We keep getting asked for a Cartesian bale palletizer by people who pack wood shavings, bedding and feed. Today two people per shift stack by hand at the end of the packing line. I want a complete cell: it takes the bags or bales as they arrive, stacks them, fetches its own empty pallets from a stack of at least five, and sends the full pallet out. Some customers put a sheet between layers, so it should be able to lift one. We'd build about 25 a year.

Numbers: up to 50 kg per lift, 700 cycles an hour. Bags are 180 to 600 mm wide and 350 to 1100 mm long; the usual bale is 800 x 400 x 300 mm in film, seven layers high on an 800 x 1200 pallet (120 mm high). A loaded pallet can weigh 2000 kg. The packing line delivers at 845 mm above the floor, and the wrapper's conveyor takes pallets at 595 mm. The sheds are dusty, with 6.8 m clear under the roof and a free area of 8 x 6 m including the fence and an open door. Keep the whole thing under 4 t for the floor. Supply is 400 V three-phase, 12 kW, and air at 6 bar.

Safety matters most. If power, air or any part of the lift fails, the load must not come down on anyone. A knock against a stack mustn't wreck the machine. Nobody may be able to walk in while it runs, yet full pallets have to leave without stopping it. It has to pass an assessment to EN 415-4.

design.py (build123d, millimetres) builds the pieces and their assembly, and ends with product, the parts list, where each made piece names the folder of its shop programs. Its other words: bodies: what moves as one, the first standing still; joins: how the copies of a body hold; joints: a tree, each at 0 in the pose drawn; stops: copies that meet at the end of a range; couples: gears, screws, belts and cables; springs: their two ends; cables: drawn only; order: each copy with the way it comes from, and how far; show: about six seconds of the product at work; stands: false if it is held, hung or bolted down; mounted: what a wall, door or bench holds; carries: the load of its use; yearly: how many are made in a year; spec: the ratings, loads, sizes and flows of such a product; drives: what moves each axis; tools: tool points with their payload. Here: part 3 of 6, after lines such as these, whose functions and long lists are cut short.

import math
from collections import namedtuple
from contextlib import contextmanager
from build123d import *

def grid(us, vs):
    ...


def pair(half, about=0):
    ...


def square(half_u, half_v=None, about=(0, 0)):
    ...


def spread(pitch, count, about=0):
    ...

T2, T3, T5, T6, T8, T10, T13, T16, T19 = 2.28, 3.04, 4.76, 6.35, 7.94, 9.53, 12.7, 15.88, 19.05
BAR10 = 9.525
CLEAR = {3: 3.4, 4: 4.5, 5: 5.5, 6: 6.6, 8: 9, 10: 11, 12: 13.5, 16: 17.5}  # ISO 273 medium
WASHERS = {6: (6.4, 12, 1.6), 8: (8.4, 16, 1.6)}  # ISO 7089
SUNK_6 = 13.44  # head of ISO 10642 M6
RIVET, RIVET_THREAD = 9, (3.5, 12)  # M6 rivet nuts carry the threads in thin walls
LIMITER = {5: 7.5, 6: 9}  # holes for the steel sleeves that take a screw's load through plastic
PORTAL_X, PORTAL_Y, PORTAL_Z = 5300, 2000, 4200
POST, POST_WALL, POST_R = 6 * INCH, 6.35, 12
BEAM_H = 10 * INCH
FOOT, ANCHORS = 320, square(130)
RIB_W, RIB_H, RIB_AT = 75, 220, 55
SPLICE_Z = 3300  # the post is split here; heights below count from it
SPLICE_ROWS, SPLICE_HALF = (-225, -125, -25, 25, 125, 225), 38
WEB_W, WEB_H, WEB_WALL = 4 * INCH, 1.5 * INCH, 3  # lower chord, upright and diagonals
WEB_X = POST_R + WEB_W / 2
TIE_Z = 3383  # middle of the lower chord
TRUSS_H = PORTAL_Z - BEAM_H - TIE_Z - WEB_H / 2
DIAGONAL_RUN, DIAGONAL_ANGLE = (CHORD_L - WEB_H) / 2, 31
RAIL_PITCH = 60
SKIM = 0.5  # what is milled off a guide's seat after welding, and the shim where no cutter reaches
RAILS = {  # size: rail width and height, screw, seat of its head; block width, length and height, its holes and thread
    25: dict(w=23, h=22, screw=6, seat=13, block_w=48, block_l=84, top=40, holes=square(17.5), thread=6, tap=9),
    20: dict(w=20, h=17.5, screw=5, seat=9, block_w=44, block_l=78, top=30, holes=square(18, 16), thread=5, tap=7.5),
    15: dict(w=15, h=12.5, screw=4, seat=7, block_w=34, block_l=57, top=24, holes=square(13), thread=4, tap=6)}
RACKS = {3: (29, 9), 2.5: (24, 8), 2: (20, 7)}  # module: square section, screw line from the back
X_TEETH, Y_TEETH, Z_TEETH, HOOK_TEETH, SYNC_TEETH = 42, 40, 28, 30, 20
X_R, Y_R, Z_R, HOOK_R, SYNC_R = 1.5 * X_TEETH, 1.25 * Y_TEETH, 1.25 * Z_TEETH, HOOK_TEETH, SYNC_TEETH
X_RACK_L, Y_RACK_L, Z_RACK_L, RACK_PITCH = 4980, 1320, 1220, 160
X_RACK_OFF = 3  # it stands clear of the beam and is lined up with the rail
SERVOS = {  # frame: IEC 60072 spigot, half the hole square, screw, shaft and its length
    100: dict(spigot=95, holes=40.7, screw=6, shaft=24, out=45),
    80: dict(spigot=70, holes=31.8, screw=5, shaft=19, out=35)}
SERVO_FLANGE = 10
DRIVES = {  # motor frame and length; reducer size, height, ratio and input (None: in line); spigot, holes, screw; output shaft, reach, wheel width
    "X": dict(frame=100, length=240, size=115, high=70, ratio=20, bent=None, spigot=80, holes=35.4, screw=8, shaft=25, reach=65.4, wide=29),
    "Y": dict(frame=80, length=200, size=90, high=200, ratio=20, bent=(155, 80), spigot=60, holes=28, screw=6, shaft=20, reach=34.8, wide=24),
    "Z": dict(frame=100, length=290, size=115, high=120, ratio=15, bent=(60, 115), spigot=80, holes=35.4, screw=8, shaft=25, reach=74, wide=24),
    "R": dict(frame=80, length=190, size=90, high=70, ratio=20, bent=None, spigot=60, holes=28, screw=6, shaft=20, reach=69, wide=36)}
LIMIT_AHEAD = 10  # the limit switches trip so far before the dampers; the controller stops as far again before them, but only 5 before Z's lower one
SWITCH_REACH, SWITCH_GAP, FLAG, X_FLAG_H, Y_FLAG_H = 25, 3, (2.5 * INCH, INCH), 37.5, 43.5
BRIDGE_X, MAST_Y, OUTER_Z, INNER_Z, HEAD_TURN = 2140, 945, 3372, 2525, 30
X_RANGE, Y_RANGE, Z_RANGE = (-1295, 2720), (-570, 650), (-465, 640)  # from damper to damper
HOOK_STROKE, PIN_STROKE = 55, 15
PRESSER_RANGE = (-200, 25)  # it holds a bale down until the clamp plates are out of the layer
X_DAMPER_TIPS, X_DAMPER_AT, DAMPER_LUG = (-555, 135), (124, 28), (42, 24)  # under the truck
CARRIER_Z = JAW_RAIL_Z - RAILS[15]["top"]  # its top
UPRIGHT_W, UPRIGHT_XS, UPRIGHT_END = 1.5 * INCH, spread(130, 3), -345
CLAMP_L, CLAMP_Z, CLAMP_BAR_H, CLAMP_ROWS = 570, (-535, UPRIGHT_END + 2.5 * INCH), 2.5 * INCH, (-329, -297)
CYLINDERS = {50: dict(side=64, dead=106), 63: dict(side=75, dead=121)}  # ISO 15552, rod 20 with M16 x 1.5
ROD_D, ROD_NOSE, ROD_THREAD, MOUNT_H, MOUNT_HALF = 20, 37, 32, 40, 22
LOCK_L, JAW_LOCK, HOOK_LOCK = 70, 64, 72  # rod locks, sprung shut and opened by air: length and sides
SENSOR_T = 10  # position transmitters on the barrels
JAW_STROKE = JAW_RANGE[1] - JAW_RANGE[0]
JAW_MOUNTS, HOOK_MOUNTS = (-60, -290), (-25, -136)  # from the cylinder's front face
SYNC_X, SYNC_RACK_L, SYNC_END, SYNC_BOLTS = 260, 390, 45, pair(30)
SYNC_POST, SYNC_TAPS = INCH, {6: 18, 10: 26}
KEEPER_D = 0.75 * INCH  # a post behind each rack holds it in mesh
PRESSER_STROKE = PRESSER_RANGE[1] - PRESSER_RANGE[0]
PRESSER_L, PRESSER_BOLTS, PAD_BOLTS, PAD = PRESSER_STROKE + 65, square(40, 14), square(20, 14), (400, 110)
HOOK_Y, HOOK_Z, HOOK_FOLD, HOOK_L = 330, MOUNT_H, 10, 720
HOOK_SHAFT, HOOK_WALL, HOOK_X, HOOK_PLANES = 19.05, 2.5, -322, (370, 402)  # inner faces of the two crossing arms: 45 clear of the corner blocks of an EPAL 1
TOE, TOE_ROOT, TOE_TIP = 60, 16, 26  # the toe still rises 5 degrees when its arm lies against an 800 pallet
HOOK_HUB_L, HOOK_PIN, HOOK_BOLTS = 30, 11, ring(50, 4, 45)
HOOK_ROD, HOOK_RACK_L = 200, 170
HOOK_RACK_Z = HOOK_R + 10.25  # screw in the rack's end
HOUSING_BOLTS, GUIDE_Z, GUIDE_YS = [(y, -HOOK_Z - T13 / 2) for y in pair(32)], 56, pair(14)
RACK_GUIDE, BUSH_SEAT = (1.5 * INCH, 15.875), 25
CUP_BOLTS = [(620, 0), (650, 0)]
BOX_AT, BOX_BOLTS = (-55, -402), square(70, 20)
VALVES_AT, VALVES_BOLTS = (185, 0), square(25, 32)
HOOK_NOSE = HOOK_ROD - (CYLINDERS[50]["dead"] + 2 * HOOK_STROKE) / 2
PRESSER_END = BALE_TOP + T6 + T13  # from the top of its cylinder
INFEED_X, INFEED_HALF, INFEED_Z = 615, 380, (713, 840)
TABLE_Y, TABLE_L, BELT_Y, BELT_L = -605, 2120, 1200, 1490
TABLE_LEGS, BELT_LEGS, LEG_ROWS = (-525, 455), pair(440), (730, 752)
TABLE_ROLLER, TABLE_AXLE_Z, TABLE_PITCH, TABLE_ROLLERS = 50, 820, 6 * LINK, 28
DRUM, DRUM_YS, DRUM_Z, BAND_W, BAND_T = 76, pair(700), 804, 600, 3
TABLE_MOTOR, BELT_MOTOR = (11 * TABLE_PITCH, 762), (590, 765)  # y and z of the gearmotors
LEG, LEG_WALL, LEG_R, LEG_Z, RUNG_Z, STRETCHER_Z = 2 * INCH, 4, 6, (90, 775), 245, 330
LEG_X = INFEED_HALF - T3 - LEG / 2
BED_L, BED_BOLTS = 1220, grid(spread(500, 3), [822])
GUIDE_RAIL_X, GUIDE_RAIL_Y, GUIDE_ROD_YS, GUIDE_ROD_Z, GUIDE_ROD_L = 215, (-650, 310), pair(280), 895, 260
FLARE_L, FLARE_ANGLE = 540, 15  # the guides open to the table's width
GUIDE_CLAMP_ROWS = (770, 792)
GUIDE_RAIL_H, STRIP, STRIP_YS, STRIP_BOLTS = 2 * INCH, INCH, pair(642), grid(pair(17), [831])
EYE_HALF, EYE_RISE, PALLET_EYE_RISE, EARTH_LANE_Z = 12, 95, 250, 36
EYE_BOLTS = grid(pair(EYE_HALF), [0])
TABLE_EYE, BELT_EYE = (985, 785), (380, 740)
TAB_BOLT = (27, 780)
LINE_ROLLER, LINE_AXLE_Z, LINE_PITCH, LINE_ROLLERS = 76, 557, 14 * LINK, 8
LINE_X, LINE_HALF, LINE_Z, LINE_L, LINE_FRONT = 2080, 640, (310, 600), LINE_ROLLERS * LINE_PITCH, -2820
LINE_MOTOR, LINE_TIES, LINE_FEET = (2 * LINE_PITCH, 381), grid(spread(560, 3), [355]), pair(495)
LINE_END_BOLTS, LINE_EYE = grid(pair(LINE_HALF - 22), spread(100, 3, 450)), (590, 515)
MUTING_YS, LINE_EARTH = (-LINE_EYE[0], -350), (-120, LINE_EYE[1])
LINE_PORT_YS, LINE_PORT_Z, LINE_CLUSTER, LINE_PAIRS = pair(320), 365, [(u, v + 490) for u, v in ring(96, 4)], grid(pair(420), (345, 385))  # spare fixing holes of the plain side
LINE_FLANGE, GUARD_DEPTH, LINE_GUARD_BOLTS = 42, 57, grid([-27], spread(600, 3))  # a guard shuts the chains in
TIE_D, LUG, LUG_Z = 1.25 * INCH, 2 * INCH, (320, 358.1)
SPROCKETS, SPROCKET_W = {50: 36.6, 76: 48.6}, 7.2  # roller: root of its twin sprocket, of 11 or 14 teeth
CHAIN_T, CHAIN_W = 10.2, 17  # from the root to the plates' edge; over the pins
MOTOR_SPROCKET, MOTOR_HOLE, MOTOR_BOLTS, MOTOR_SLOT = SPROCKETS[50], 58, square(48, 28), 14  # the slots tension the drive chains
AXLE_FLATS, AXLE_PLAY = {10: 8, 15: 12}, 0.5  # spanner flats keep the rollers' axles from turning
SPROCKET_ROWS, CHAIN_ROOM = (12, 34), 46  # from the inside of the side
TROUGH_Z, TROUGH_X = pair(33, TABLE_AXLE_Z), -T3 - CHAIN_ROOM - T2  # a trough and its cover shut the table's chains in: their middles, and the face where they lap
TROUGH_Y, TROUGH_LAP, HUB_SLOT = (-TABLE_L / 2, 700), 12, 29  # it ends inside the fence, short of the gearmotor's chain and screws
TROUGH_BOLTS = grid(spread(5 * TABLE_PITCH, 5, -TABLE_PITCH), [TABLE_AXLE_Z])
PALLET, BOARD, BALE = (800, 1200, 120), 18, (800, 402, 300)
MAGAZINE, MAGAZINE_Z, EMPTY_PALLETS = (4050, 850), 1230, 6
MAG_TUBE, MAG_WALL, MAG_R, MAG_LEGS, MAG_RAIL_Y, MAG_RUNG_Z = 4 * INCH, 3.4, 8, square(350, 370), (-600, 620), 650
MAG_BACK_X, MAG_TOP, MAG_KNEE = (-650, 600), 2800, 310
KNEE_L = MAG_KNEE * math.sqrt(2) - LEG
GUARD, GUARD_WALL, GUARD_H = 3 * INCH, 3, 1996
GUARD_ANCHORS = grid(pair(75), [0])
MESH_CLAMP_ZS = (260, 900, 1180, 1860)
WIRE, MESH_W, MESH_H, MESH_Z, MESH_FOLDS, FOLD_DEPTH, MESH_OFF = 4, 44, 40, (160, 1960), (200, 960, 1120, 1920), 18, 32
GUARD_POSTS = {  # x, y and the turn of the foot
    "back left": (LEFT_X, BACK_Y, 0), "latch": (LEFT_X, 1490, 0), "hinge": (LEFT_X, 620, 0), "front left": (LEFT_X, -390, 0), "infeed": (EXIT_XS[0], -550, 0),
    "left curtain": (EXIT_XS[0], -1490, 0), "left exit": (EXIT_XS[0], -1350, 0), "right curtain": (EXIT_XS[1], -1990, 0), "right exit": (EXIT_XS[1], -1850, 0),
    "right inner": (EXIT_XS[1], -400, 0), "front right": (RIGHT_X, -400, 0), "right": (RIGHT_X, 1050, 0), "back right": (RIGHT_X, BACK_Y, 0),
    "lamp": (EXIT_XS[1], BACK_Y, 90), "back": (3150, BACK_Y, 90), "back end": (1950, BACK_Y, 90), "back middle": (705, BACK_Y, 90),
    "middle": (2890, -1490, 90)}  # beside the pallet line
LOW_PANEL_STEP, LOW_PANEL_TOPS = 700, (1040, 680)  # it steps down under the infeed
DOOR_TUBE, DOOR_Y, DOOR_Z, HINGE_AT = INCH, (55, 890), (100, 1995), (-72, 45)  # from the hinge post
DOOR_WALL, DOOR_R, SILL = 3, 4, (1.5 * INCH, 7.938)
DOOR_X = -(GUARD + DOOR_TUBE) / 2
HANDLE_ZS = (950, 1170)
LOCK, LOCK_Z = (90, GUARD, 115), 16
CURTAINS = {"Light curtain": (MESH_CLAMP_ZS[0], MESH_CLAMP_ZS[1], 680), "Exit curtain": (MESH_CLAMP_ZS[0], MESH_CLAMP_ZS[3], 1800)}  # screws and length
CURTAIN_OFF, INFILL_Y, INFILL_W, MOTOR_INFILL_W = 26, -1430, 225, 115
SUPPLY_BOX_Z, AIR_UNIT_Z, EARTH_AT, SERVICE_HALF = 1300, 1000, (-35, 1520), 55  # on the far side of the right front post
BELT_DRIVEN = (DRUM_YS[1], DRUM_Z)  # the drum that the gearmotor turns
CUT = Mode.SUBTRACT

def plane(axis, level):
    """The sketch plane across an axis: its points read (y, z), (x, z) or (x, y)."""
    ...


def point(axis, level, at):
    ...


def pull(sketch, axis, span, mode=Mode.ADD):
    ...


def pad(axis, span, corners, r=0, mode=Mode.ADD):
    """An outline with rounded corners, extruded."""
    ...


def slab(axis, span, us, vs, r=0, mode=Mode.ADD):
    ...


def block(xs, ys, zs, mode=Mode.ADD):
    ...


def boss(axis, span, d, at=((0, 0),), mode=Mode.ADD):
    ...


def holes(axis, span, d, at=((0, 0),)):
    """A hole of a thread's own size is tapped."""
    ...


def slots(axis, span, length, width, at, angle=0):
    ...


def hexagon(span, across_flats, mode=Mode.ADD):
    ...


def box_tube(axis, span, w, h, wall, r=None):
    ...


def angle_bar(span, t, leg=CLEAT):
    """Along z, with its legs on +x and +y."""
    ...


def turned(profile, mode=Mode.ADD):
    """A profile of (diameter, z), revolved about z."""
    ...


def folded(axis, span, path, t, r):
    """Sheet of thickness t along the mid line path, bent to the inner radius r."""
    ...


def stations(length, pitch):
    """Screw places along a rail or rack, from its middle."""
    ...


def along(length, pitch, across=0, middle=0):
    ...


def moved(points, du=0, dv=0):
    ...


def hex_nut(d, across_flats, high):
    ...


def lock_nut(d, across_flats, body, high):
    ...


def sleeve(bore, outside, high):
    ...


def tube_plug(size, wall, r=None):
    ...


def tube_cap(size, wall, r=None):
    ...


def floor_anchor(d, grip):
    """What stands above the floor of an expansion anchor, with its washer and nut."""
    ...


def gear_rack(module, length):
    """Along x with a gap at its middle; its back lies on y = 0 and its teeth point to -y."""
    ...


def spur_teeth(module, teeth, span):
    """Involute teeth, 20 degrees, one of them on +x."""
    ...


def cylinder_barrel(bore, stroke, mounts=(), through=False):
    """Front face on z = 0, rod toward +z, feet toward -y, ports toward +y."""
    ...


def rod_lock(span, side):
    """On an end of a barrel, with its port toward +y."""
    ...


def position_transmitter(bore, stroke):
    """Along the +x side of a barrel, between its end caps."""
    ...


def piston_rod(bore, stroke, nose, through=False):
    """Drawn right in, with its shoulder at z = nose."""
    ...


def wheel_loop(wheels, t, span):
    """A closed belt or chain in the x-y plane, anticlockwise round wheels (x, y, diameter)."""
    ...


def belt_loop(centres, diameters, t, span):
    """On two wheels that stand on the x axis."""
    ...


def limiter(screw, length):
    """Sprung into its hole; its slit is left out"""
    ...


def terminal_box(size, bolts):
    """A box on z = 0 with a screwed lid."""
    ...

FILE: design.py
def make_clamp_bar():
    with BuildPart() as bar:
        block(pair(CLAMP_L / 2), (0, BAR10), (UPRIGHT_END, UPRIGHT_END + CLAMP_BAR_H))
        holes("Y", (0, BAR10), CLEAR[8], grid(UPRIGHT_XS, CLAMP_ROWS))
    return bar.part


def make_jaw_barrel():
    with BuildPart() as barrel:
        cylinder_barrel(50, JAW_STROKE, JAW_MOUNTS)
        rod_lock((0, LOCK_L), JAW_LOCK)
        position_transmitter(50, JAW_STROKE)
    return barrel.part


def make_jaw_rod():
    return piston_rod(50, JAW_STROKE, LOCK_L + ROD_NOSE)


def make_jaw_rack():
    with BuildPart() as rack:
        gear_rack(2, SYNC_RACK_L)
        holes("Z", (0, RACKS[2][0]), CLEAR[5], [(SYNC_END - SYNC_RACK_L / 2 + y, -RACKS[2][1]) for y in SYNC_BOLTS])
    return rack.part


def make_rack_shim():
    with BuildPart() as shim:
        slab("Z", (0, T3), pair(8), pair(42), 3)
        holes("Z", (0, T3), CLEAR[5], grid([0], SYNC_BOLTS))
    return shim.part


def make_jaw_idler():
    with BuildPart() as gear:
        spur_teeth(2, SYNC_TEETH, (0, RACKS[2][0]))
        holes("Z", (0, RACKS[2][0]), 16)
    return gear.part


def make_idler_post():
    low, top = CARRIER_Z + T3 - 0.1, -T13
    shoulder = low + RACKS[2][0] + 0.2
    with BuildPart() as post:
        turned([(0, low), (14.95, low), (15.95, low + 0.5), (15.95, shoulder), (SYNC_POST - 1, shoulder), (SYNC_POST, shoulder + 0.5), (SYNC_POST, top - 0.5), (SYNC_POST - 1, top), (0, top)])
        holes("Z", (low, low + SYNC_TAPS[6]), 6)
        holes("Z", (top - SYNC_TAPS[10], top), 10)
    return post.part


def make_rack_keeper():
    low = CARRIER_Z + T3
    with BuildPart() as post:
        boss("Z", (low, -T13), KEEPER_D)
        holes("Z", (-T13 - 18, -T13), 6)
    return post.part


def make_presser_cylinder():
    with BuildPart() as case:
        slab("Z", (-PRESSER_L, 0), pair(56), pair(24), 4)
        block(pair(7), (-24 - SENSOR_T, -24), (-45 - PRESSER_STROKE, -35))  # its position transmitter
        holes("Z", (-14, 0), 6, PRESSER_BOLTS)
        holes("Z", (-PRESSER_L, -25), 16.06, [(-40, 0), (0, 0), (40, 0)])
        holes("Z", (-50 - PRESSER_STROKE, -30), 32.06)
    return case.part


def make_presser_rods():
    top = -30 - PRESSER_RANGE[1]
    with BuildPart() as rods:
        slab("Z", (PRESSER_END, PRESSER_END + 12), pair(55), pair(22), 4)
        boss("Z", (PRESSER_END, top), 16, [(-40, 0), (0, 0), (40, 0)])
        boss("Z", (top - 20, top), 32)
        holes("Z", (PRESSER_END, PRESSER_END + 12), 6, PAD_BOLTS)
    return rods.part


def make_presser_plate():
    with BuildPart() as plate:
        slab("Z", (0, T6), pair(PAD[0] / 2), pair(PAD[1] / 2), 30)
        holes("Z", (0, T6), CLEAR[6], PAD_BOLTS)
        with Locations(Rot(180, 0, 0)), Locations(*PAD_BOLTS):
            CounterSinkHole(CLEAR[6] / 2, SUNK_6 / 2, T6, 90)
    return plate.part


def make_hook_housing():
    span = (0, T19)
    with BuildPart() as housing:
        slab("X", span, pair(45), pair(66), 8)
        holes("X", span, BUSH_SEAT)
        holes("X", span, 5, grid(GUIDE_YS, pair(GUIDE_Z)))
        with Locations(plane("X", T19)), Locations(*HOUSING_BOLTS):
            CounterSinkHole(CLEAR[6] / 2, SUNK_6 / 2, T19, 90)
    return housing.part


def make_hook_bush():
    with BuildPart() as bush:
        turned([(HOOK_SHAFT + 0.15, -18), (BUSH_SEAT - 1, -18), (BUSH_SEAT + 0.055, -17), (BUSH_SEAT + 0.055, 0), (31, 0), (31, 2.5), (HOOK_SHAFT + 0.15, 2.5)])
    return bush.part


def make_hook_shaft():
    ends = (-HOOK_PLANES[0] - T8, HOOK_PLANES[1] + T8)
    with BuildPart() as shaft:
        boss("X", ends, HOOK_SHAFT)
        holes("X", ends, HOOK_SHAFT - 2 * HOOK_WALL)
        holes("Z", pair(HOOK_SHAFT), 6.1, [(side * (x - HOOK_HUB_L + HOOK_PIN), 0) for side, x in zip((-1, 1), HOOK_PLANES)])
    return shaft.part


def make_shaft_plug():
    ribs = HOOK_SHAFT - 2 * HOOK_WALL + 0.08
    with BuildPart() as plug:  # its ribs are drawn as one band, pressed down
        turned([(0, -8), (ribs, -8), (ribs, 0), (HOOK_SHAFT, 0), (HOOK_SHAFT, 2), (0, 2)])
    return plug.part


def make_hook_hub():
    bore = HOOK_SHAFT + 0.05
    with BuildPart() as hub:
        turned([(bore, -HOOK_HUB_L), (35, -HOOK_HUB_L), (36, 0.5 - HOOK_HUB_L), (36, -9), (61, -9), (62, -8.5), (62, -0.5), (61, 0), (bore, 0)])
        holes("Z", (-9, 0), 5, HOOK_BOLTS)
        holes("X", pair(20), 6.1, [(0, HOOK_PIN - HOOK_HUB_L)])
    return hub.part


def make_spring_pin():
    return sleeve(3.6, 6.14, 36)


def make_hook_arm():
    span = pair(T8 / 2)
    with BuildPart() as arm:
        pad("Z", span, [(0, -30), (120, -30), (520, -12), (HOOK_L, -12), (HOOK_L, TOE), (HOOK_L - TOE_TIP, TOE), (HOOK_L - TOE_ROOT, 12), (520, 12), (120, 30), (0, 30)], 3)
        boss("Z", span, 68)
        slots("Z", span, 110, 30, [(110, 0)])
        slots("Z", span, 110, 22, [(235, 0)])
        slots("Z", span, 100, 12.5, [(355, 0)])
        holes("Z", span, HOOK_SHAFT + 0.45)
        holes("Z", span, CLEAR[5], HOOK_BOLTS + CUP_BOLTS)
    return arm.part


def make_sheet_cup():
    with BuildPart() as cup:
        block((CUP_BOLTS[0][0] - 10, CUP_BOLTS[1][0] + 15), pair(9), (0, 12))
        boss("X", (CUP_BOLTS[1][0] + 15, HOOK_L + 12), 9, [(0, 6)])
        boss("X", (HOOK_L + 6, HOOK_L + 16), 18, [(0, 6)])
        boss("X", (HOOK_L + 16, HOOK_L + 22), 30, [(0, 6)])
        holes("Z", (0, 12), 5, CUP_BOLTS)
    return cup.part


def make_hook_gear():
    with BuildPart() as gear:  # drawn as one with its bush
        spur_teeth(2, HOOK_TEETH, pair(RACKS[2][0] / 2))
        holes("Z", pair(RACKS[2][0]), HOOK_SHAFT)
    return gear.part


def make_shaft_collar():
    return sleeve(HOOK_SHAFT, 38, 13)


def make_hook_rack():
    with BuildPart() as rack:
        gear_rack(2, HOOK_RACK_L)
        holes("X", (-HOOK_RACK_L / 2, 18 - HOOK_RACK_L / 2), 8, [(HOOK_RACK_Z - HOOK_R - 18, 10)])
    return rack.part


def make_rack_link():
    with BuildPart() as link:
        slab("Y", (0, T13), pair(19), (-20, HOOK_RACK_Z + 15), 6)
        holes("Y", (0, T13), CLEAR[16])
        holes("Y", (0, T13), CLEAR[8], [(0, HOOK_RACK_Z)])
    return link.part


def make_rack_guide():
    with BuildPart() as guide:
        block((-RACK_GUIDE[0], 0), pair(55), pair(RACK_GUIDE[1] / 2, GUIDE_Z + 0.1))
        holes("X", (-RACK_GUIDE[0], 0), LIMITER[5], grid(GUIDE_YS, [GUIDE_Z]))
    return guide.part


def make_guide_limiter():
    return limiter(5, RACK_GUIDE[0])


def make_hook_barrel():
    rear = -CYLINDERS[50]["dead"] - HOOK_STROKE
    with BuildPart() as barrel:
        cylinder_barrel(50, HOOK_STROKE, HOOK_MOUNTS, True)
        rod_lock((rear - LOCK_L, rear), HOOK_LOCK)
        position_transmitter(50, HOOK_STROKE)
    return barrel.part


def make_hook_rod():
    return piston_rod(50, HOOK_STROKE, HOOK_NOSE, True)


def make_head_box():
    return terminal_box((190, 95, 135), BOX_BOLTS)


def make_valve_island():
    with BuildPart() as island:
        block(pair(38), pair(44), (0, 24))
        for y in spread(14, 6):
            block(pair(45), pair(6.5, y), (24, 58))
        holes("Z", (0, 14), 5, VALVES_BOLTS)
    return island.part


def make_rod_nut():
    return hex_nut(16, 24, 8)


def make_tab_nut():
    return lock_nut(10, 16, 8.4, 11.4)


def make_lock_nut():
    return lock_nut(12, 18, 10.8, 14.4)


# ================================================================ Infeed
def axle_ends(span, d, at=((0, 0),), play=0, mode=Mode.ADD):
    """A round section along x with two upright flats."""
    with BuildSketch(mode=Mode.PRIVATE) as section:
        Circle((d + play) / 2)
        Rectangle(AXLE_FLATS[d] + play, 2 * d, mode=Mode.INTERSECT)
    with BuildSketch(plane("X", span[0])) as sections:
        with Locations(*at):
            add(section.sketch)
    pull(sections, "X", span, mode)


def motor_seats(span, y, z, angle=90):
    holes("X", span, MOTOR_HOLE, grid(pair(y), [z]))
    slots("X", span, MOTOR_SLOT, CLEAR[6], [p for side in pair(y) for p in moved(MOTOR_BOLTS, side, z)], angle)


def eye_holes(span, y, z):
    holes("X", span, RIVET, [p for side in pair(y) for p in moved(EYE_BOLTS, side, z)])

def infeed_side(length, legs, motor):
    """Its outer face is x = 0, and its lip points to +x."""
    folded("Y", pair(length / 2), [(-T3 / 2, INFEED_Z[1]), (-T3 / 2, INFEED_Z[0] + T3 / 2), (25, INFEED_Z[0] + T3 / 2)], T3, 4)
    holes("X", (-T3, 0), CLEAR[6], grid(sorted({y for leg in legs for y in pair(leg)}), LEG_ROWS))
    motor_seats((-T3, 0), *motor)


def make_table_side():
    with BuildPart() as side:
        infeed_side(TABLE_L, TABLE_LEGS, TABLE_MOTOR)
        axle_ends((-T3, 0), 10, grid(spread(TABLE_PITCH / 2, 2 * TABLE_ROLLERS - 1), [TABLE_AXLE_Z]), AXLE_PLAY, CUT)
        eye_holes((-T3, 0), *TABLE_EYE)
    return side.part


def hub_slots(x, edge):
    """Those of trough and cover close round the rollers' hubs."""
    slots("X", pair(T2, x), 2 * TROUGH_LAP + HUB_SLOT, HUB_SLOT, grid(spread(TABLE_PITCH, TABLE_ROLLERS), [edge]), 90)


def make_chain_trough():
    x, low, top = TROUGH_X + T2 / 2, TROUGH_Z[0], TABLE_AXLE_Z + TROUGH_LAP
    with BuildPart() as trough:
        folded("Y", TROUGH_Y, [(x, top), (x, low), (-T3, low)], T2, 2.5)
        hub_slots(x, top)
        holes("X", pair(T2, x), RIVET, TROUGH_BOLTS)
        slots("Z", pair(T2, low), 28, 13, grid([-T3], pair(EYE_HALF, -TABLE_EYE[0])))  # for the reflector's rivet nuts
    return trough.part


def make_trough_end():
    with BuildPart() as end:
        slab("Y", (-T2, 0), (TROUGH_X - T2, -T3), (TROUGH_Z[0] - T2 / 2, TROUGH_Z[1] + T2 / 2), 1.5)
    return end.part


def make_chain_cover():
    outer, x, top, low = T2 / 2 + 0.4, TROUGH_X - T2 / 2, TROUGH_Z[1], TABLE_AXLE_Z - TROUGH_LAP
    with BuildPart() as cover:  # keeps fingers out of the table's chain
        folded("Y", pair(TABLE_L / 2 - 5), [(outer, TABLE_AXLE_Z + 8), (outer, top), (x, top), (x, low)], T2, 2.5)
        hub_slots(x, low)
        holes("X", pair(T2, x), CLEAR[6], TROUGH_BOLTS)
    return cover.part


def strip_bolts():
    return [p for y in STRIP_YS for p in moved(STRIP_BOLTS, y)]


def make_belt_side():
    with BuildPart() as side:
        infeed_side(BELT_L, BELT_LEGS, (*BELT_MOTOR, 0))
        axle_ends((-T3, 0), 15, grid(DRUM_YS, [DRUM_Z]), AXLE_PLAY, CUT)
        holes("X", (-T3, 0), CLEAR[6], BED_BOLTS)
        holes("X", (-T3, 0), RIVET, grid(GUIDE_ROD_YS, GUIDE_CLAMP_ROWS) + strip_bolts())
        eye_holes((-T3, 0), *BELT_EYE)
    return side.part


def make_joining_tab():
    with BuildPart() as tab:
        slab("Y", pair(T3 / 2), (0, 48), (INFEED_Z[0] + 8, INFEED_Z[1]), 1.5)
        slots("Y", pair(T3), 34, 11, [TAB_BOLT], 90)
    return tab.part


def make_infeed_leg():
    with BuildPart() as leg:
        box_tube("Z", LEG_Z, LEG, LEG, LEG_WALL, LEG_R)
        holes("X", (0, LEG), RIVET, grid([0], LEG_ROWS))
    return leg.part


def make_leg_plug():
    with BuildPart() as plug:
        slab("Z", (-T16, 0), pair(LEG / 2), pair(LEG / 2), LEG_R)
        holes("Z", (-T16, 0), 16)
    return plug.part


def rung(length):
    with BuildPart() as tube:
        box_tube("X", pair(length / 2), WEB_H, LEG, WEB_WALL)
    return tube.part


def make_infeed_rung():
    return rung(2 * LEG_X - LEG)


def make_infeed_stretcher():
    return rung(2 * BELT_LEGS[1] - LEG)


def levelling_foot(base, d, nut, top):
    """The lock nut bears at the height nut. The floor anchor in its base is left out"""
    with BuildPart() as foot:
        turned([(0, 0), (base, 0), (base, 5), (0.45 * base, 16), (1.6 * d, 30), (d, 30), (d, top), (0, top)])
        hexagon((36, 36 + 0.8 * d), 1.5 * d)
        hexagon((nut - 0.8 * d, nut), 1.5 * d)
    return foot.part


def make_infeed_foot():
    return levelling_foot(100, 16, LEG_Z[0] - T16, 140)


def conveyor_roller(d, axle, inside, gap=3, room=CHAIN_ROOM):
    """Along x between two sides, twin sprocket toward +x; its bearings are inside it."""
    with BuildPart() as roller:
        boss("X", (gap - inside, inside - room), d)
        boss("X", pair(inside - 3), axle + 16)
        for x in SPROCKET_ROWS:
            boss("X", pair(SPROCKET_W / 2, inside - x), SPROCKETS[d])
        holes("X", (gap + 17 - inside, inside - room - 17), d - 6)
        holes("X", pair(inside), axle + 0.1)
    return roller.part


def roller_axle(d, inside, t):
    with BuildPart() as axle:
        boss("X", pair(inside - 1.5), d)
        axle_ends(pair(inside + t + 3), d)
        for x in pair(inside - 1.5):
            boss("X", pair(1.3, x), d + 8)
    return axle.part


def make_table_roller():
    return conveyor_roller(TABLE_ROLLER, 10, INFEED_HALF - T3, room=CHAIN_ROOM + 8)


def make_table_roller_axle():
    return roller_axle(10, INFEED_HALF - T3, T3)


def make_belt_drum():
    return conveyor_roller(DRUM, 15, INFEED_HALF - T3)


def make_belt_drum_axle():
    return roller_axle(15, INFEED_HALF - T3, T3)


def make_infeed_belt():
    return belt_loop(DRUM_YS, (DRUM, DRUM), BAND_T, pair(BAND_W / 2))


def make_slider_bed():
    half, top = INFEED_HALF - T3 - T3 / 2, DRUM_Z + DRUM / 2 - 0.2 - T3 / 2
    with BuildPart() as bed:
        folded("Y", pair(BED_L / 2), [(-half, top - 35), (-half, top), (half, top), (half, top - 35)], T3, 4)
        holes("X", pair(INFEED_HALF), RIVET, BED_BOLTS)
    return bed.part


def roller_chain(length, diameters):
    """Its links are left out"""
    return belt_loop((0, length), diameters, CHAIN_T, pair(CHAIN_W / 2))


def drive_chain(roller, pitch, drop):
    """From the gearmotor's sprocket, at the origin, round the two rollers above it. Its links are left out"""
    return wheel_loop([(0, 0, MOTOR_SPROCKET), (pitch / 2, drop, SPROCKETS[roller]), (-pitch / 2, drop, SPROCKETS[roller])], CHAIN_T, pair(CHAIN_W / 2))


def make_table_chain():
    return roller_chain(TABLE_PITCH, [SPROCKETS[TABLE_ROLLER]] * 2)


def make_table_drive_chain():
    return drive_chain(TABLE_ROLLER, TABLE_PITCH, TABLE_AXLE_Z - TABLE_MOTOR[1])


def make_drum_drive_chain():
    return roller_chain(math.dist(BELT_MOTOR, BELT_DRIVEN), (MOTOR_SPROCKET, SPROCKETS[DRUM]))


def make_gearmotor():
    """Flange on x = 0, motor toward -y."""
    with BuildPart() as motor:
        slab("X", (0, 8), pair(58), pair(38), 6)
        boss("X", (8, 40), 60)
        slab("X", (40, 135), pair(58), (-50, 110), 12)
        boss("Y", (-90, -58), 130, [(88, 55)])
        boss("Y", (-280, -90), 116, [(88, 55)])
        block((50, 126), (-200, -115), (100, 145))
        for angle in spread(30, 7, -90):
            with Locations(Pos(88, -175, 55) * Rot(0, -angle, 0)):
                Box(130, 150, 3)
        holes("X", (0, 8), 6, MOTOR_BOLTS)
        holes("X", (0, 125), 18.06)
        holes("X", pair(10.1, 88), 81)
    return motor.part


def make_gearmotor_shaft():
    sprocket = -T3 - SPROCKET_ROWS[0]
    with BuildPart() as shaft:
        boss("X", (sprocket - 7, 120), 18)
        boss("X", (sprocket - 6, sprocket + 4), MOTOR_SPROCKET)
        boss("X", pair(10, 88), 80)  # the worm wheel
    return shaft.part


def make_guide_rail():
    with BuildPart() as rail:
        start, bend = GUIDE_RAIL_Y
        folded("Z", pair(GUIDE_RAIL_H / 2), [(-T6 / 2, start), (-T6 / 2, bend), (FLARE_L * math.tan(math.radians(FLARE_ANGLE)) - T6 / 2, bend + FLARE_L)], T6, 8)
    return rail.part


def make_guide_rod():
    with BuildPart() as rod:
        boss("X", (0, GUIDE_ROD_L), T13)
    return rod.part


def make_guide_clamp():
    with BuildPart() as clamp:
        block((0, 8), pair(16), (GUIDE_CLAMP_ROWS[0] - 12, GUIDE_ROD_Z - 30))
        block((0, 32), pair(16), (GUIDE_ROD_Z - 45, GUIDE_ROD_Z + 20))
        boss("Z", (GUIDE_ROD_Z + 20, GUIDE_ROD_Z + 35), 12, [(16, 0)])
        boss("Z", (GUIDE_ROD_Z + 35, GUIDE_ROD_Z + 48), 44, [(16, 0)])
        holes("X", (0, 32), T13, [(0, GUIDE_ROD_Z)])
        holes("X", (0, 8), CLEAR[6], grid([0], GUIDE_CLAMP_ROWS))
    return clamp.part


def make_slide_strip():
    """Carries the edge of a wide bag past the drums."""
    with BuildPart() as strip:
        block((0, STRIP), pair(75), (STRIP_BOLTS[0][1] - 8, STRIP_BOLTS[0][1] - 8 + STRIP))
        holes("X", (0, STRIP), LIMITER[6], STRIP_BOLTS)
    return strip.part


def make_strip_limiter():
    return limiter(6, STRIP)


def sensor_post(head, rise=EYE_RISE):
    with BuildPart() as sensor:
        block((0, 5), pair(22), (-12, 12))
        block((3, 8), pair(5), (0, rise))
        block((3, 3 + head[0]), pair(head[1] / 2), (rise, rise + head[2]))
        holes("X", (0, 5), CLEAR[6], EYE_BOLTS)
    return sensor.part


def make_pallet_eye():
    return sensor_post((40, 22, 45), PALLET_EYE_RISE)  # high enough to see the load and not the pallet


def make_photocell():
    return sensor_post((40, 22, 45))


def make_reflector():
    return sensor_post((8, 50, 70))


# ================================================================ Pallet line
def line_channel(top_flange):
    """Its outer face is x = 0, and its flanges point to -x."""
    low, top = LINE_Z
    folded("Y", pair(LINE_L / 2 - 0.5), [(-top_flange, top - T5 / 2), (-T5 / 2, top - T5 / 2), (-T5 / 2, low + T5 / 2), (-LINE_FLANGE, low + T5 / 2)], T5, 5)
    holes("X", (-T5, 0), CLEAR[12], LINE_TIES)


def make_line_side():
    span = (-T5, 0)
    with BuildPart() as side:
        line_channel(LINE_FLANGE)
        axle_ends(span, 15, grid(spread(LINE_PITCH / 5, 38), [LINE_AXLE_Z]), AXLE_PLAY, CUT)
        holes("X", span, MOTOR_HOLE, grid(LINE_PORT_YS, [LINE_PORT_Z]))
        holes("X", span, CLEAR[8], [p for y in LINE_PORT_YS for p in moved(LINE_CLUSTER, y)] + LINE_PAIRS)
        slots("X", span, 100, 14, grid(pair(640), [440]), 90)
        eye_holes(span, *LINE_EYE)
    return side.part


def make_line_drive_side():
    """The chains run behind it, so it has no spare openings."""
    span = (-T5, 0)
    with BuildPart() as side:
        line_channel(GUARD_DEPTH)
        axle_ends(span, 15, grid(spread(LINE_PITCH, LINE_ROLLERS), [LINE_AXLE_Z]), AXLE_PLAY, CUT)
        holes("X", span, MOTOR_HOLE, [LINE_MOTOR])
        slots("X", span, MOTOR_SLOT, CLEAR[6], moved(MOTOR_BOLTS, *LINE_MOTOR), 90)
        holes("X", span, RIVET, [p for y in (*MUTING_YS, LINE_EYE[0]) for p in moved(EYE_BOLTS, y, LINE_EYE[1])] + [LINE_EARTH])
        holes("Z", (LINE_Z[0], LINE_Z[0] + T5), 6, LINE_GUARD_BOLTS)
    return side.part


def make_line_guard():
    """Comes up between sprockets and rollers, and is screwed under the side."""
    x, low, top = T2 / 2 - GUARD_DEPTH, LINE_Z[0] - T2 / 2, LINE_Z[1] - T5 - 1
    with BuildPart() as guard:
        folded("Y", pair(LINE_L / 2 - 2), [(x, top), (x, low), (-12, low)], T2, 2.5)
        slots("X", pair(T2, x), 2 * (top - LINE_AXLE_Z) + 35, 35, grid(spread(LINE_PITCH, LINE_ROLLERS), [top]), 90)
        holes("X", pair(T2, x), TIE_D + 2, LINE_TIES)
        holes("Z", pair(T2, low), CLEAR[6], LINE_GUARD_BOLTS)
    return guard.part


def exit_infill(wide):
    with BuildPart() as plate:  # closes the gap to the post, where the line blanks the exit curtain
        slab("Y", pair(T5 / 2), (0, wide), (LINE_Z[0] + 10, LINE_Z[1] - 10), 3)
    return plate.part


def make_exit_infill():
    return exit_infill(INFILL_W)


def make_motor_infill():
    return exit_infill(MOTOR_INFILL_W)


def make_line_rib():
    with BuildPart() as rib:
        block((0, LUG), pair(T6 / 2), (LUG_Z[0], LINE_AXLE_Z + 32))
    return rib.part


def make_foot_lug():
    with BuildPart() as lug:
        block((0, LUG), pair(LUG / 2), LUG_Z)
        holes("Z", LUG_Z, 20, [(LUG / 2, 0)])
    return lug.part


def make_end_tab():
    with BuildPart() as tab:
        slab("Y", pair(T8 / 2), (-35, 0), (LINE_Z[0] + 12, LINE_Z[1] - 12), 2)
        holes("Y", pair(T8), 8, [(x - LINE_HALF + T5, z) for x, z in LINE_END_BOLTS if x > 0])
    return tab.part


def make_line_tie():
    half = LINE_HALF - T5
    with BuildPart() as tie:
        boss("X", pair(half), TIE_D)
        holes("X", (-half, 34 - half), 12)
        holes("X", (half - 34, half), 12)
    return tie.part


def make_line_end_plate():
    with BuildPart() as plate:
        folded("X", pair(LINE_HALF + 5), [(-T3 / 2, LINE_Z[0]), (-T3 / 2, LINE_Z[1] - 10), (-32, LINE_Z[1] + 20)], T3, 4)
        holes("Y", (-T3, 0), CLEAR[8], LINE_END_BOLTS)
    return plate.part


def make_line_foot():
    return levelling_foot(150, 20, LUG_Z[0], 385)


def make_line_roller():
    return conveyor_roller(LINE_ROLLER, 15, LINE_HALF - T5, LINE_FLANGE, GUARD_DEPTH - 1)


def make_line_roller_axle():
    return roller_axle(15, LINE_HALF - T5, T5)


def make_line_chain():
    return roller_chain(LINE_PITCH, [SPROCKETS[LINE_ROLLER]] * 2)


def make_line_drive_chain():
    return drive_chain(LINE_ROLLER, LINE_PITCH, LINE_AXLE_Z - LINE_MOTOR[1])


# ================================================================ Load
def make_pallet():
    wide, long, high = PALLET
    xs, ys = spread((wide - 100) / 2, 3), spread((long - 100) / 2, 3)
    with BuildPart() as pallet:
        for places, size, span in ((grid(xs, [0]), (100, long), (0, BOARD)), (grid(xs, ys), (100, 100), (BOARD, high - 2 * BOARD)),
                                   (grid([0], ys), (wide, 100), (high - 2 * BOARD, high - BOARD)), (grid(spread((wide - 100) / 4, 5), [0]), (100, long), (high - BOARD, high))):
            with BuildSketch(plane("Z", span[0])) as layer:
                with Locations(*places):
                    Rectangle(*size)
            pull(layer, "Z", span)
    return pallet.part


def make_bale():
    long, wide, high = BALE
    with BuildPart() as bale:
        block(pair(long / 2 - 3), pair(wide / 2), (0, high))
        fillet(bale.edges(), 42)
        pad("X", pair(long / 2), [(-wide / 2 + 45, high - 45), (-wide / 2 + 80, high / 2), (wide / 2 - 80, high / 2), (wide / 2 - 45, high - 45)], 8)  # the folded ends
    return bale.part


# ================================================================ Pallet magazine
def magazine_tube(axis, span):
    with BuildPart() as tube:
        box_tube(axis, span, MAG_TUBE, MAG_TUBE, MAG_WALL, MAG_R)
    return tube.part


def make_magazine_foot():
    with BuildPart() as foot:
        slab("Z", (0, T8), pair(100), pair(65), 8)
        holes("Z", (0, T8), 14, GUARD_ANCHORS + [(0, 0)])
    return foot.part


def make_magazine_leg():
    return magazine_tube("Z", (T8, MAGAZINE_Z - MAG_TUBE))


def make_magazine_rail():
    return magazine_tube("Y", MAG_RAIL_Y)


def make_magazine_rung():
    return magazine_tube("X", pair(MAG_LEGS[-1][0] - MAG_TUBE / 2))


def make_magazine_back_rail():
    return magazine_tube("X", MAG_BACK_X)


def make_magazine_knee():
    half = KNEE_L / 2
    with BuildPart() as knee:
        box_tube("X", pair(half + LEG), LEG, LEG, WEB_WALL)
        pad("Y", pair(LEG), [(-half - LEG, -LEG), (half + LEG, -LEG), (half - LEG, LEG), (-half + LEG, LEG)], mode=Mode.INTERSECT)
    return knee.part


def make_magazine_upright():
    with BuildPart() as upright:
        box_tube("Z", (MAGAZINE_Z, MAG_TOP), GUARD, GUARD, GUARD_WALL)
    return upright.part


def make_stack_guide():
    with BuildPart() as guide:
        pad("Y", (0, T3), [(MAG_BACK_X[0], MAGAZINE_Z), (MAG_BACK_X[1], MAGAZINE_Z), (MAG_BACK_X[1], MAG_TOP), (PALLET[0] / 2 + 10, MAG_TOP), (MAG_BACK_X[0], MAGAZINE_Z + 30)])
    return guide.part


def make_stack_corner():
    with BuildPart() as corner:
        angle_bar((MAGAZINE_Z + 10, MAG_TOP), T6)
    return corner.part


# ================================================================ Guards
def make_guard_post():
    with BuildPart() as post:
        box_tube("Z", (T8, GUARD_H), GUARD, GUARD, GUARD_WALL)
        for axis in "XY":
            holes(axis, pair(GUARD), RIVET, grid([0], MESH_CLAMP_ZS))
    return post.part


def make_guard_foot():
    return make_magazine_foot()


def make_guard_anchor():
    return floor_anchor(12, T8)


def make_guard_cap():
    return tube_cap(GUARD, GUARD_WALL)


def make_magazine_cap():
    return tube_cap(MAG_TUBE, MAG_WALL, MAG_R)


def make_leg_cap():
    return tube_cap(LEG, LEG_WALL, LEG_R)


def make_door_cap():
    return tube_cap(DOOR_TUBE, DOOR_WALL, DOOR_R)


def make_signal_lamp():
    with BuildPart() as lamp:
        tube_plug(GUARD, GUARD_WALL)
        turned([(0, 4), (70, 4), (70, 110), (66, 112), (66, 165), (70, 167), (70, 235), (62, 243), (0, 243)])
    return lamp.part


def make_mesh_clamp():
    with BuildPart() as clamp:
        with BuildSketch() as segment:
            with BuildLine():
                ThreePointArc((24, -85), (-34, 0), (24, 85))
                Line((24, 85), (24, -85))
            make_face()
        pull(segment, "Z", (0, T3))
        holes("Z", (0, T3), CLEAR[6])
    return clamp.part


def welded_mesh(length, top_at, offset=0, returns=(), folds=MESH_FOLDS, low=MESH_Z[0]):
    """Crossed wires along x at y = offset; the level ones are bent back at both ends to be clamped, the upright ones have stiffening folds. Square wires"""
    wires, xs = [], stations(length, MESH_W)
    for x in xs:
        top = top_at(x) + WIRE
        line = [(0, low - WIRE), *[(y, z + dz) for z in folds if z + MESH_H < top for y, dz in ((0, -MESH_H), (FOLD_DEPTH, 0), (0, MESH_H))], (0, top)]
        line = [(offset + WIRE - 0.5 + y, z) for y, z in line]
        outline = plane("X", x - WIRE / 2) * Polygon(*line, *[(y + WIRE, z) for y, z in reversed(line)], align=None)
        wires.append(extrude(outline, WIRE, (1, 0, 0)))
    for z in range(low, max(map(top_at, xs)) + 1, MESH_H):
        reached = [x for x in xs if top_at(x) >= z]
        whole, y = len(reached) == len(xs), offset + FOLD_DEPTH * (z in folds)
        ends = (-length / 2, length / 2 if whole else reached[-1] + WIRE)
        tips = [tip for tip in returns[:1 + whole] if z not in folds]
        outline = Polygon((ends[0], y), (ends[1], y), (ends[1], y + WIRE), (ends[0], y + WIRE), align=None)
        for tip, x in zip(tips, (ends[0], ends[1] - WIRE)):
            outline += Polygon((x, min(y, tip)), (x + WIRE, min(y, tip)), (x + WIRE, max(y + WIRE, tip)), (x, max(y + WIRE, tip)), align=None)
        wires.append(extrude(plane("Z", z - WIRE / 2) * outline, WIRE, (0, 0, 1)))
    return Compound([wire.solid() for wire in wires])


def mesh_panel(span):
    return welded_mesh(span - GUARD, lambda x: MESH_Z[1], MESH_OFF - WIRE, (-28, -28))


def make_panel_800():
    return mesh_panel(800)


def make_panel_1010():
    return mesh_panel(1010)


def make_panel_1200():
    return mesh_panel(1200)


def make_panel_1245():
    return mesh_panel(1245)


def make_panel_1450():
    return mesh_panel(1450)


def make_panel_1750():
    return mesh_panel(1750)


def make_low_panel():
    (x0, y0, _), (x1, y1, _) = GUARD_POSTS["front left"], GUARD_POSTS["infeed"]
    length, reach = x1 - x0 - GUARD, (y0 - y1) / 2 + 28
    return welded_mesh(length, lambda x: LOW_PANEL_TOPS[x > LOW_PANEL_STEP - length / 2], 0, (reach, -reach))


def make_door_mesh():
    return welded_mesh(DOOR_Y[1] - DOOR_Y[0] - 2 * DOOR_TUBE, lambda x: DOOR_Z[1] - 35, folds=(), low=DOOR_Z[0] + 60)


def make_door_stile():
    with BuildPart() as stile:
        box_tube("Z", DOOR_Z, DOOR_TUBE, DOOR_TUBE, DOOR_WALL, DOOR_R)
        holes("X", (-DOOR_TUBE, 0), RIVET, grid([0], (MESH_CLAMP_ZS[0], *HANDLE_ZS, MESH_CLAMP_ZS[-1])))
    return stile.part


def make_door_rail():
    with BuildPart() as rail:
        box_tube("Y", (DOOR_Y[0] + DOOR_TUBE, DOOR_Y[1] - DOOR_TUBE), DOOR_TUBE, DOOR_TUBE, DOOR_WALL, DOOR_R)
    return rail.part


def make_hinge_leaf():
    """On the post, from the hinge's axis."""
    face, middle = -GUARD / 2 - HINGE_AT[0], -HINGE_AT[1]
    with BuildPart() as leaf:
        block((face - 6, face), (middle - 20, -14), pair(70))
        for z in (-70, 40.1):
            boss("Z", (z, z + 29.9), 16)
            block((0, face), (-20, -2), (z, z + 29.9))
        boss("Z", pair(70), 8)
        block((-30, face), (-22, -16), pair(70))  # the stop
        holes("X", (face - 6, face), CLEAR[6], [(middle, 0)])
    return leaf.part


def make_hinge_knuckle():
    face, middle = DOOR_X - DOOR_TUBE / 2 - HINGE_AT[0], DOOR_Y[0] + DOOR_TUBE / 2 - HINGE_AT[1]
    with BuildPart() as knuckle:
        boss("Z", pair(40), 16)
        block((face - 6, face), (0, middle + 12), pair(40))
        block((-16, face), (12, 16), pair(40))
        holes("Z", pair(40), 8.1)
        holes("X", (face - 6, face), CLEAR[6], [(middle, 0)])
    return knuckle.part


def make_door_handle():
    with BuildPart() as handle:
        slab("X", (-6, 0), pair(12), (HANDLE_ZS[0] - 15, HANDLE_ZS[1] + 15), 4)
        slab("Y", pair(10), (-60, 0), (HANDLE_ZS[0] + 15, HANDLE_ZS[1] - 15), 5)
        slab("Y", pair(10), (-42, -6), (HANDLE_ZS[0] + 33, HANDLE_ZS[1] - 33), 8, CUT)
        holes("X", (-6, 0), CLEAR[6], grid([0], HANDLE_ZS))
    return handle.part


def post_device(size, z):
    """A housing on x = 0 with an eye for one screw at z = 0."""
    block((0, 6), pair(size[1] / 2), (min(z, -14), max(z + size[2], 14)))
    slab("X", (0, size[0]), pair(size[1] / 2), (z, z + size[2]), 5)
    holes("X", (0, 6), CLEAR[6])


def make_door_interlock():
    with BuildPart() as lock:
        post_device(LOCK, LOCK_Z)
        boss("Y", (0, GUARD / 2 + 20), 36, [(LOCK[0] / 2, LOCK_Z + LOCK[2] - 24)])  # the escape release
    return lock.part


def make_lock_plate():
    """What the magnet of the guard lock holds."""
    low = MESH_CLAMP_ZS[1] + LOCK_Z
    with BuildPart() as plate:
        slab("X", (-GUARD / 2 - T5, -GUARD / 2), (DOOR_Y[1] - 145, DOOR_Y[1] - DOOR_TUBE), (low, low + LOCK[2]), 3)
    return plate.part


def make_stop_button():
    with BuildPart() as station:
        post_device((52, 68, 68), 16)
        boss("X", (52, 66), 22, [(0, 50)])
        boss("X", (66, 80), 40, [(0, 50)])
    return station.part


def curtain(low, top, length):
    """From the middle between its screws; the housing stands beside them, toward +y."""
    screws = pair((top - low) / 2)
    with BuildPart() as housing:
        slab("Z", pair(length / 2), (2, 42), pair(18, CURTAIN_OFF), 6)
        for z in screws:
            block((0, 4), (-12, CURTAIN_OFF), pair(14, z))
        holes("X", (0, 4), CLEAR[6], grid([0], screws))
    return housing.part


def make_light_curtain():
    return curtain(*CURTAINS["Light curtain"])


def make_exit_curtain():
    return curtain(*CURTAINS["Exit curtain"])


def make_post_strap():
    with BuildPart() as strap:
        slab("X", (-T3, 0), pair(90), pair(15), 6)
        holes("X", (-T3, 0), CLEAR[6], grid(pair(70), [0]))
    return strap.part


def make_door_sill():
    with BuildPart() as sill:
        block(pair(SILL[0] / 2), pair(365), (0, SILL[1]))
        holes("Z", (0, T8), 14, grid([0], pair(300)))
    return sill.part


def service_unit(size, valve=0):
    with BuildPart() as case:
        block((0, 5), pair(SERVICE_HALF + 14), pair(20))
        slab("X", (0, size[0]), pair(SERVICE_HALF - 12), pair(size[1] / 2), 6)
        for y in pair(18) if valve else ():
            block((12, 58), pair(14, y), (size[1] / 2, size[1] / 2 + valve))
        holes("X", (0, 5), CLEAR[6], grid(pair(SERVICE_HALF), [0]))
    return case.part


def make_base_connector():
    return service_unit((70, 260))


def make_earth_lug():
    with BuildPart() as lug:
        boss("X", (0, 3), 13)
        block((0, 3), pair(4), (-16, 0))
        boss("Z", (-30, -14), 9, [(5, 0)])
        holes("X", (0, 3), 6.4)
    return lug.part


def make_air_unit():
    return service_unit((75, 200), 35)  # with the two solenoids of its dump valve


# ================================================================ Places and order of assembly
PLACES, BODIES, JOINS, JOINTS, COUPLES, STOPS, MOUNTED, SPRINGS, FLOOR_LEADS, FLOOR_EARTHS = {}, {"frame": []}, [], [], [], [], [], [], [], []
FRAMES, LINKS, ORDER = [Location()], ["frame"], [[]]
SIDES = {"+Z": Rot(0, 0, 0), "-Z": Rot(180, 0, 0), "+X": Rot(0, 90, 0), "-X": Rot(0, -90, 0), "+Y": Rot(-90, 0, 0), "-Y": Rot(90, 0, 0)}
WAYS = {"+X": (1, 0, 0), "-X": (-1, 0, 0), "+Y": (0, 1, 0), "-Y": (0, -1, 0), "+Z": (0, 0, 1), "-Z": (0, 0, -1)}
HERE = Location()


def at(origin, x="+X", z="+Z"):
    """A place, by the ways that the piece's x and z point."""
    return Location(Plane(origin, WAYS[x], WAYS[z]))


def spot(p=(0, 0, 0), place=None):
    return [round(v, 3) for v in ((FRAMES[-1] if place is None else place) * Pos(*p)).position]


def heading(way, place=None):
    place = FRAMES[-1] if place is None else place
    return [round(v, 6) for v in (place * Pos(*WAYS.get(way, way))).position - place.position]


@contextmanager
def frame(place=HERE, link=None):
    FRAMES.append(FRAMES[-1] * place)
    LINKS.append(link or LINKS[-1])
    yield
    FRAMES.pop()
    LINKS.pop()


def step(copies, way, travel, **more):
    move = {"path": [heading(leg) for leg in way]} if isinstance(way, list) else {"from": heading(way), "travel": travel}
    ORDER[-1].append({"put": copies, **(more if "in_place" in more else move | more)})


@contextmanager
def group(name, way="+Z", travel=300):
    """What is built aside and then put in as one."""
    ORDER.append([])
    yield
    steps = ORDER.pop()
    ORDER[-1].append({"group": name, "steps": steps})
    step(["@" + name], way, travel)


def copy(piece, place=HERE, link=None):
    PLACES.setdefault(piece, []).append(FRAMES[-1] * place)
    name = f"{piece}-{len(PLACES[piece])}"
    BODIES.setdefault(link or LINKS[-1], []).append(name)
    return name


def fit(piece, *places, way="+Z", travel=300, link=None, **more):
    """One step: copies of one piece."""
    names = [copy(piece, place, link) for place in places or [HERE]]
    step(names, way, travel, **more)
    return names if len(names) > 1 else names[0]


def unit(*parts, way="+Z", travel=300):
    """One step: the parts of a bought unit, each as (piece, place, link)."""
    names = [copy(*part) for part in parts]
    step(names, way, travel)
    return names


def screws(kind, d, length, side, level, points, link=None, way=None):
    """Screws whose heads bear at a level and look to a side."""
    return fit(f"{kind} screw M{d}x{length}", *[Pos(point(side[1], level, p)) * SIDES[side] for p in points], way=way or side, travel=length + 2, link=link)


def join(how, first, *others):
    JOINS.extend([other, first, how] for item in others for other in (item if isinstance(item, list) else [item]))


def rivet_nuts(wall, side, level, points):
    join("crimp", wall, fit("Rivet nut", *[Pos(point(side[1], level, p)) * SIDES[side] for p in points], way=side, travel=14))


def limiters(piece, plastic, side, level, points):
    """Pressed into a plastic piece from a side, until their far ends lie at a level."""
    join("press", plastic, fit(piece, *[Pos(point(side[1], level, p)) * SIDES[side] for p in points], way=side, travel=45))


def rod_nuts(place, link=None):
    """Two thin nuts, locked against each other."""
    with frame(place, link):
        for z in (0, 8):
            fit("Rod nut", Pos(0, 0, z), travel=22 - z)


def welded_in(tube, piece, place):
    with frame(place):
        join("weld", tube, fit(piece, way="-X", travel=600))


def anchors(piece, plate, level, points):
    names = fit(piece, *[Pos(x, y, level) for x, y in points])
    MOUNTED.extend([plate, *names])


def joint(name, kind, on, way, origin=(0, 0, 0), moves=None, **more):
    JOINTS.append({"name": name, "type": kind, "on": on, "moves": moves or name, "at": spot(origin), "axis": heading(way), **more})


def couple(follows, drive, between, ratio=None, **more):
    COUPLES.append({"follows": follows, "drive": drive, "between": between, **({"ratio": ratio} if ratio else {}), **more})


def stops(name, ends, *pairs):
    STOPS.extend({"joint": name, "at": end, "between": list(between)} for end, between in zip(ends, pairs))


def meshing(module, r, s):
    """Where a wheel stands in its rack's coordinates, s from the rack's middle."""
    return Pos(s, module - RACKS[module][0] - r) * Rot(0, 0, 90 + math.degrees(s / r))


def rail_screws(size, length, screw_length):
    screws("Cap", RAILS[size]["screw"], screw_length, "+Z", RAILS[size]["seat"], along(length, RAIL_PITCH))


def rack_screws(module, length, screw_length, way=None):
    high, line = RACKS[module]
    screws("Cap", 6, screw_length, "+Z", high - 7, along(length, RACK_PITCH, -line), way=way)


def servo_drive(axis, case_at, wheel_at, wheel, through, screw_length, spin=0, head="Cap"):
    """Reducer on a plate, its wheel and its motor; gives the wheel's copy. A pinion is clamped on, and pushed into mesh before the reducer's screws are tightened."""
    s, on = DRIVES[axis], LINKS[-1]
    motor, turning, rotor = SERVOS[s["frame"]], f"{axis} output", f"{axis} rotor"
    face = (Pos(s["bent"][1], 0, s["bent"][0]) * Rot(0, 90, 0) if s["bent"] else Pos(0, 0, s["high"])) * Rot(0, 0, spin)
    wheel_at = case_at.inverse() * wheel_at
    with frame(case_at):
        _, hub, shaft = unit((f"{axis} reducer",), (f"{axis} reducer input", face, rotor), (f"{axis} reducer output", wheel_at * Pos(0, 0, s["reach"] + s["wide"]), turning))
        if axis != "R":
            through += WASHERS[s["screw"]][2]
            fit(f"Washer M{s['screw']}", *[Pos(*p, -through) for p in square(s["holes"])], way="-Z", travel=20)
        screws(head, s["screw"], screw_length, "-Z", -through, square(s["holes"]))
        with frame(wheel_at, turning):
            wheel = fit(wheel, way="-Z", travel=60)
            fit("Shaft end washer", Pos(0, 0, -3), way="-Z", travel=30)
            screws("Cap", 6, 16, "-Z", -3, [(0, 0)])
            joint(turning, "hinge", on, "+Z")
        with frame(face):
            _, motor_shaft = unit((f"{axis} motor",), (f"{axis} rotor", HERE, rotor))
            screws("Cap", motor["screw"], 20, "+Z", SERVO_FLANGE, square(motor["holes"]))
            joint(rotor, "hinge", on, "+Z")
    join("clamp", hub, motor_shaft)
    if axis != "R":
        join("clamp", shaft, wheel)
    couple(rotor, turning, [hub, shaft], s["ratio"], unit=True)
    return wheel


def damped(piece, tip_at, behind):
    """A damper that looks to +z, screwed in from the back of its holder, so far behind its tip, and locked there."""
    with frame(tip_at):
        name = fit(piece, way="-Z", travel=behind + 2)
        fit("Damper nut", Pos(0, 0, -behind) * SIDES["-Z"], way="-Z", travel=125)
    return name


def flag_places(ends):
    """The middles of the two flags that a limit switch meets just before these ends of its way."""
    return [end + side * (FLAG[0] / 2 - LIMIT_AHEAD) for end, side in zip(sorted(ends), (-1, 1))]


# ---------------------------------------------------------------- Portal; all welds are MIG fillets
ENDS = [HERE, Pos(PORTAL_X, PORTAL_Y) * Rot(0, 0, 180)]
NUT_PLATE_AT = POST_WALL + T13 / 2
CORNERS = [Pos(POST / 2, POST / 2), Pos(POST / 2, PORTAL_Y - POST / 2) * Rot(0, 0, 180)]


def splice_screws(rows):
    for turn in (0, 90, 180, 270):
        with frame(Rot(0, 0, turn)):
            screws("Button", 10, 16, "+X", POST / 2, grid(pair(SPLICE_HALF), [SPLICE_Z + z for z in rows if z < SPLICE_ROWS[-1] or turn % 180 == 0]))

for e, end in enumerate(ENDS):
    with frame(end):
        for c, corner in enumerate(CORNERS):
            with frame(corner):
                with group(f"post {2 * e + c + 1}"):
                    foot = fit("Post foot")
                    post = fit("Post", Pos(0, 0, SPLICE_Z))
                    ribs = fit("Foot rib", *[Rot(0, 0, a) * Pos(POST / 2, y, T19) for a in (0, 90, 180, 270) for y in pair(RIB_AT)])
                    join("weld", foot, post, ribs)
                    join("weld", post, ribs)
                anchors("Post anchor", foot, T19, ANCHORS)
                fit("Splice plate", *[Rot(0, 0, a) * Pos(POST / 2 - POST_WALL, 0, SPLICE_Z) for a in (0, 90, 180, 270)])
                splice_screws(SPLICE_ROWS[:3])
        with group(f"end truss {e + 1}", travel=400):
            top = fit("Top chord", Pos(POST / 2, PORTAL_Y / 2, PORTAL_Z - BEAM_H / 2))
            for y, turn in ((POST, 90), (PORTAL_Y - POST, -90)):
                welded_in(top, "Cleat nut plate", Pos(POST - NUT_PLATE_AT, y, PORTAL_Z - BEAM_H / 2) * Rot(0, 0, turn))
            upright = fit("Truss upright", Pos(WEB_X, PORTAL_Y / 2, TIE_Z + WEB_H / 2), way="-Z")
            tie = fit("Lower chord", Pos(WEB_X, PORTAL_Y / 2, TIE_Z), way="-Z")
            join("weld", upright, top, tie)
            for corner, side in zip(CORNERS, (-1, 1)):
                with frame(corner):
                    head = fit("Post head", Pos(0, 0, SPLICE_Z), way="-Y")
                    cap = fit("Post cap", Pos(0, 0, PORTAL_Z - T5))
                gusset = fit("Corner gusset", Pos(0, PORTAL_Y / 2 + side * (PORTAL_Y + T10) / 2, PORTAL_Z), way=(0, side, 0))
                diagonal = fit("Truss diagonal", Pos(WEB_X, PORTAL_Y / 2 + side * (DIAGONAL_RUN + WEB_H) / 2, TIE_Z + (WEB_H + TRUSS_H) / 2) * Rot(0, 0, 90 * side) * Rot(0, -DIAGONAL_ANGLE, 0), way="-X")
                join("weld", head, top, tie, cap, gusset, diagonal)
                join("weld", upright, diagonal)
        for corner in CORNERS:
            with frame(corner):
                splice_screws(SPLICE_ROWS[3:])


def beam_with_nut_plates(piece):
    beam = fit(piece, Pos(PORTAL_X / 2, POST / 2))
    for x, turn in ((0, 0), (PORTAL_X, 180)):
        welded_in(beam, "Gusset nut plate", Pos(x, NUT_PLATE_AT) * Rot(0, 0, turn))
        welded_in(beam, "Cleat nut plate", Pos(x, POST - NUT_PLATE_AT) * Rot(0, 0, turn) * Pos(POST, 0, -BEAM_H / 2))
    return beam


X_STOP_PLACES = [Pos(BRIDGE_X + end + tip, X_DAMPER_AT[0]) * Rot(0, 0, turn) for end, tip, turn in zip(X_RANGE, X_DAMPER_TIPS, (0, 180))]
X_RAIL_PLACE, X_RACK_PLACE = Pos(PORTAL_X / 2, POST / 2, BAR10 + SKIM), Pos(PORTAL_X / 2, -X_RACK_OFF, -RACKS[3][0])
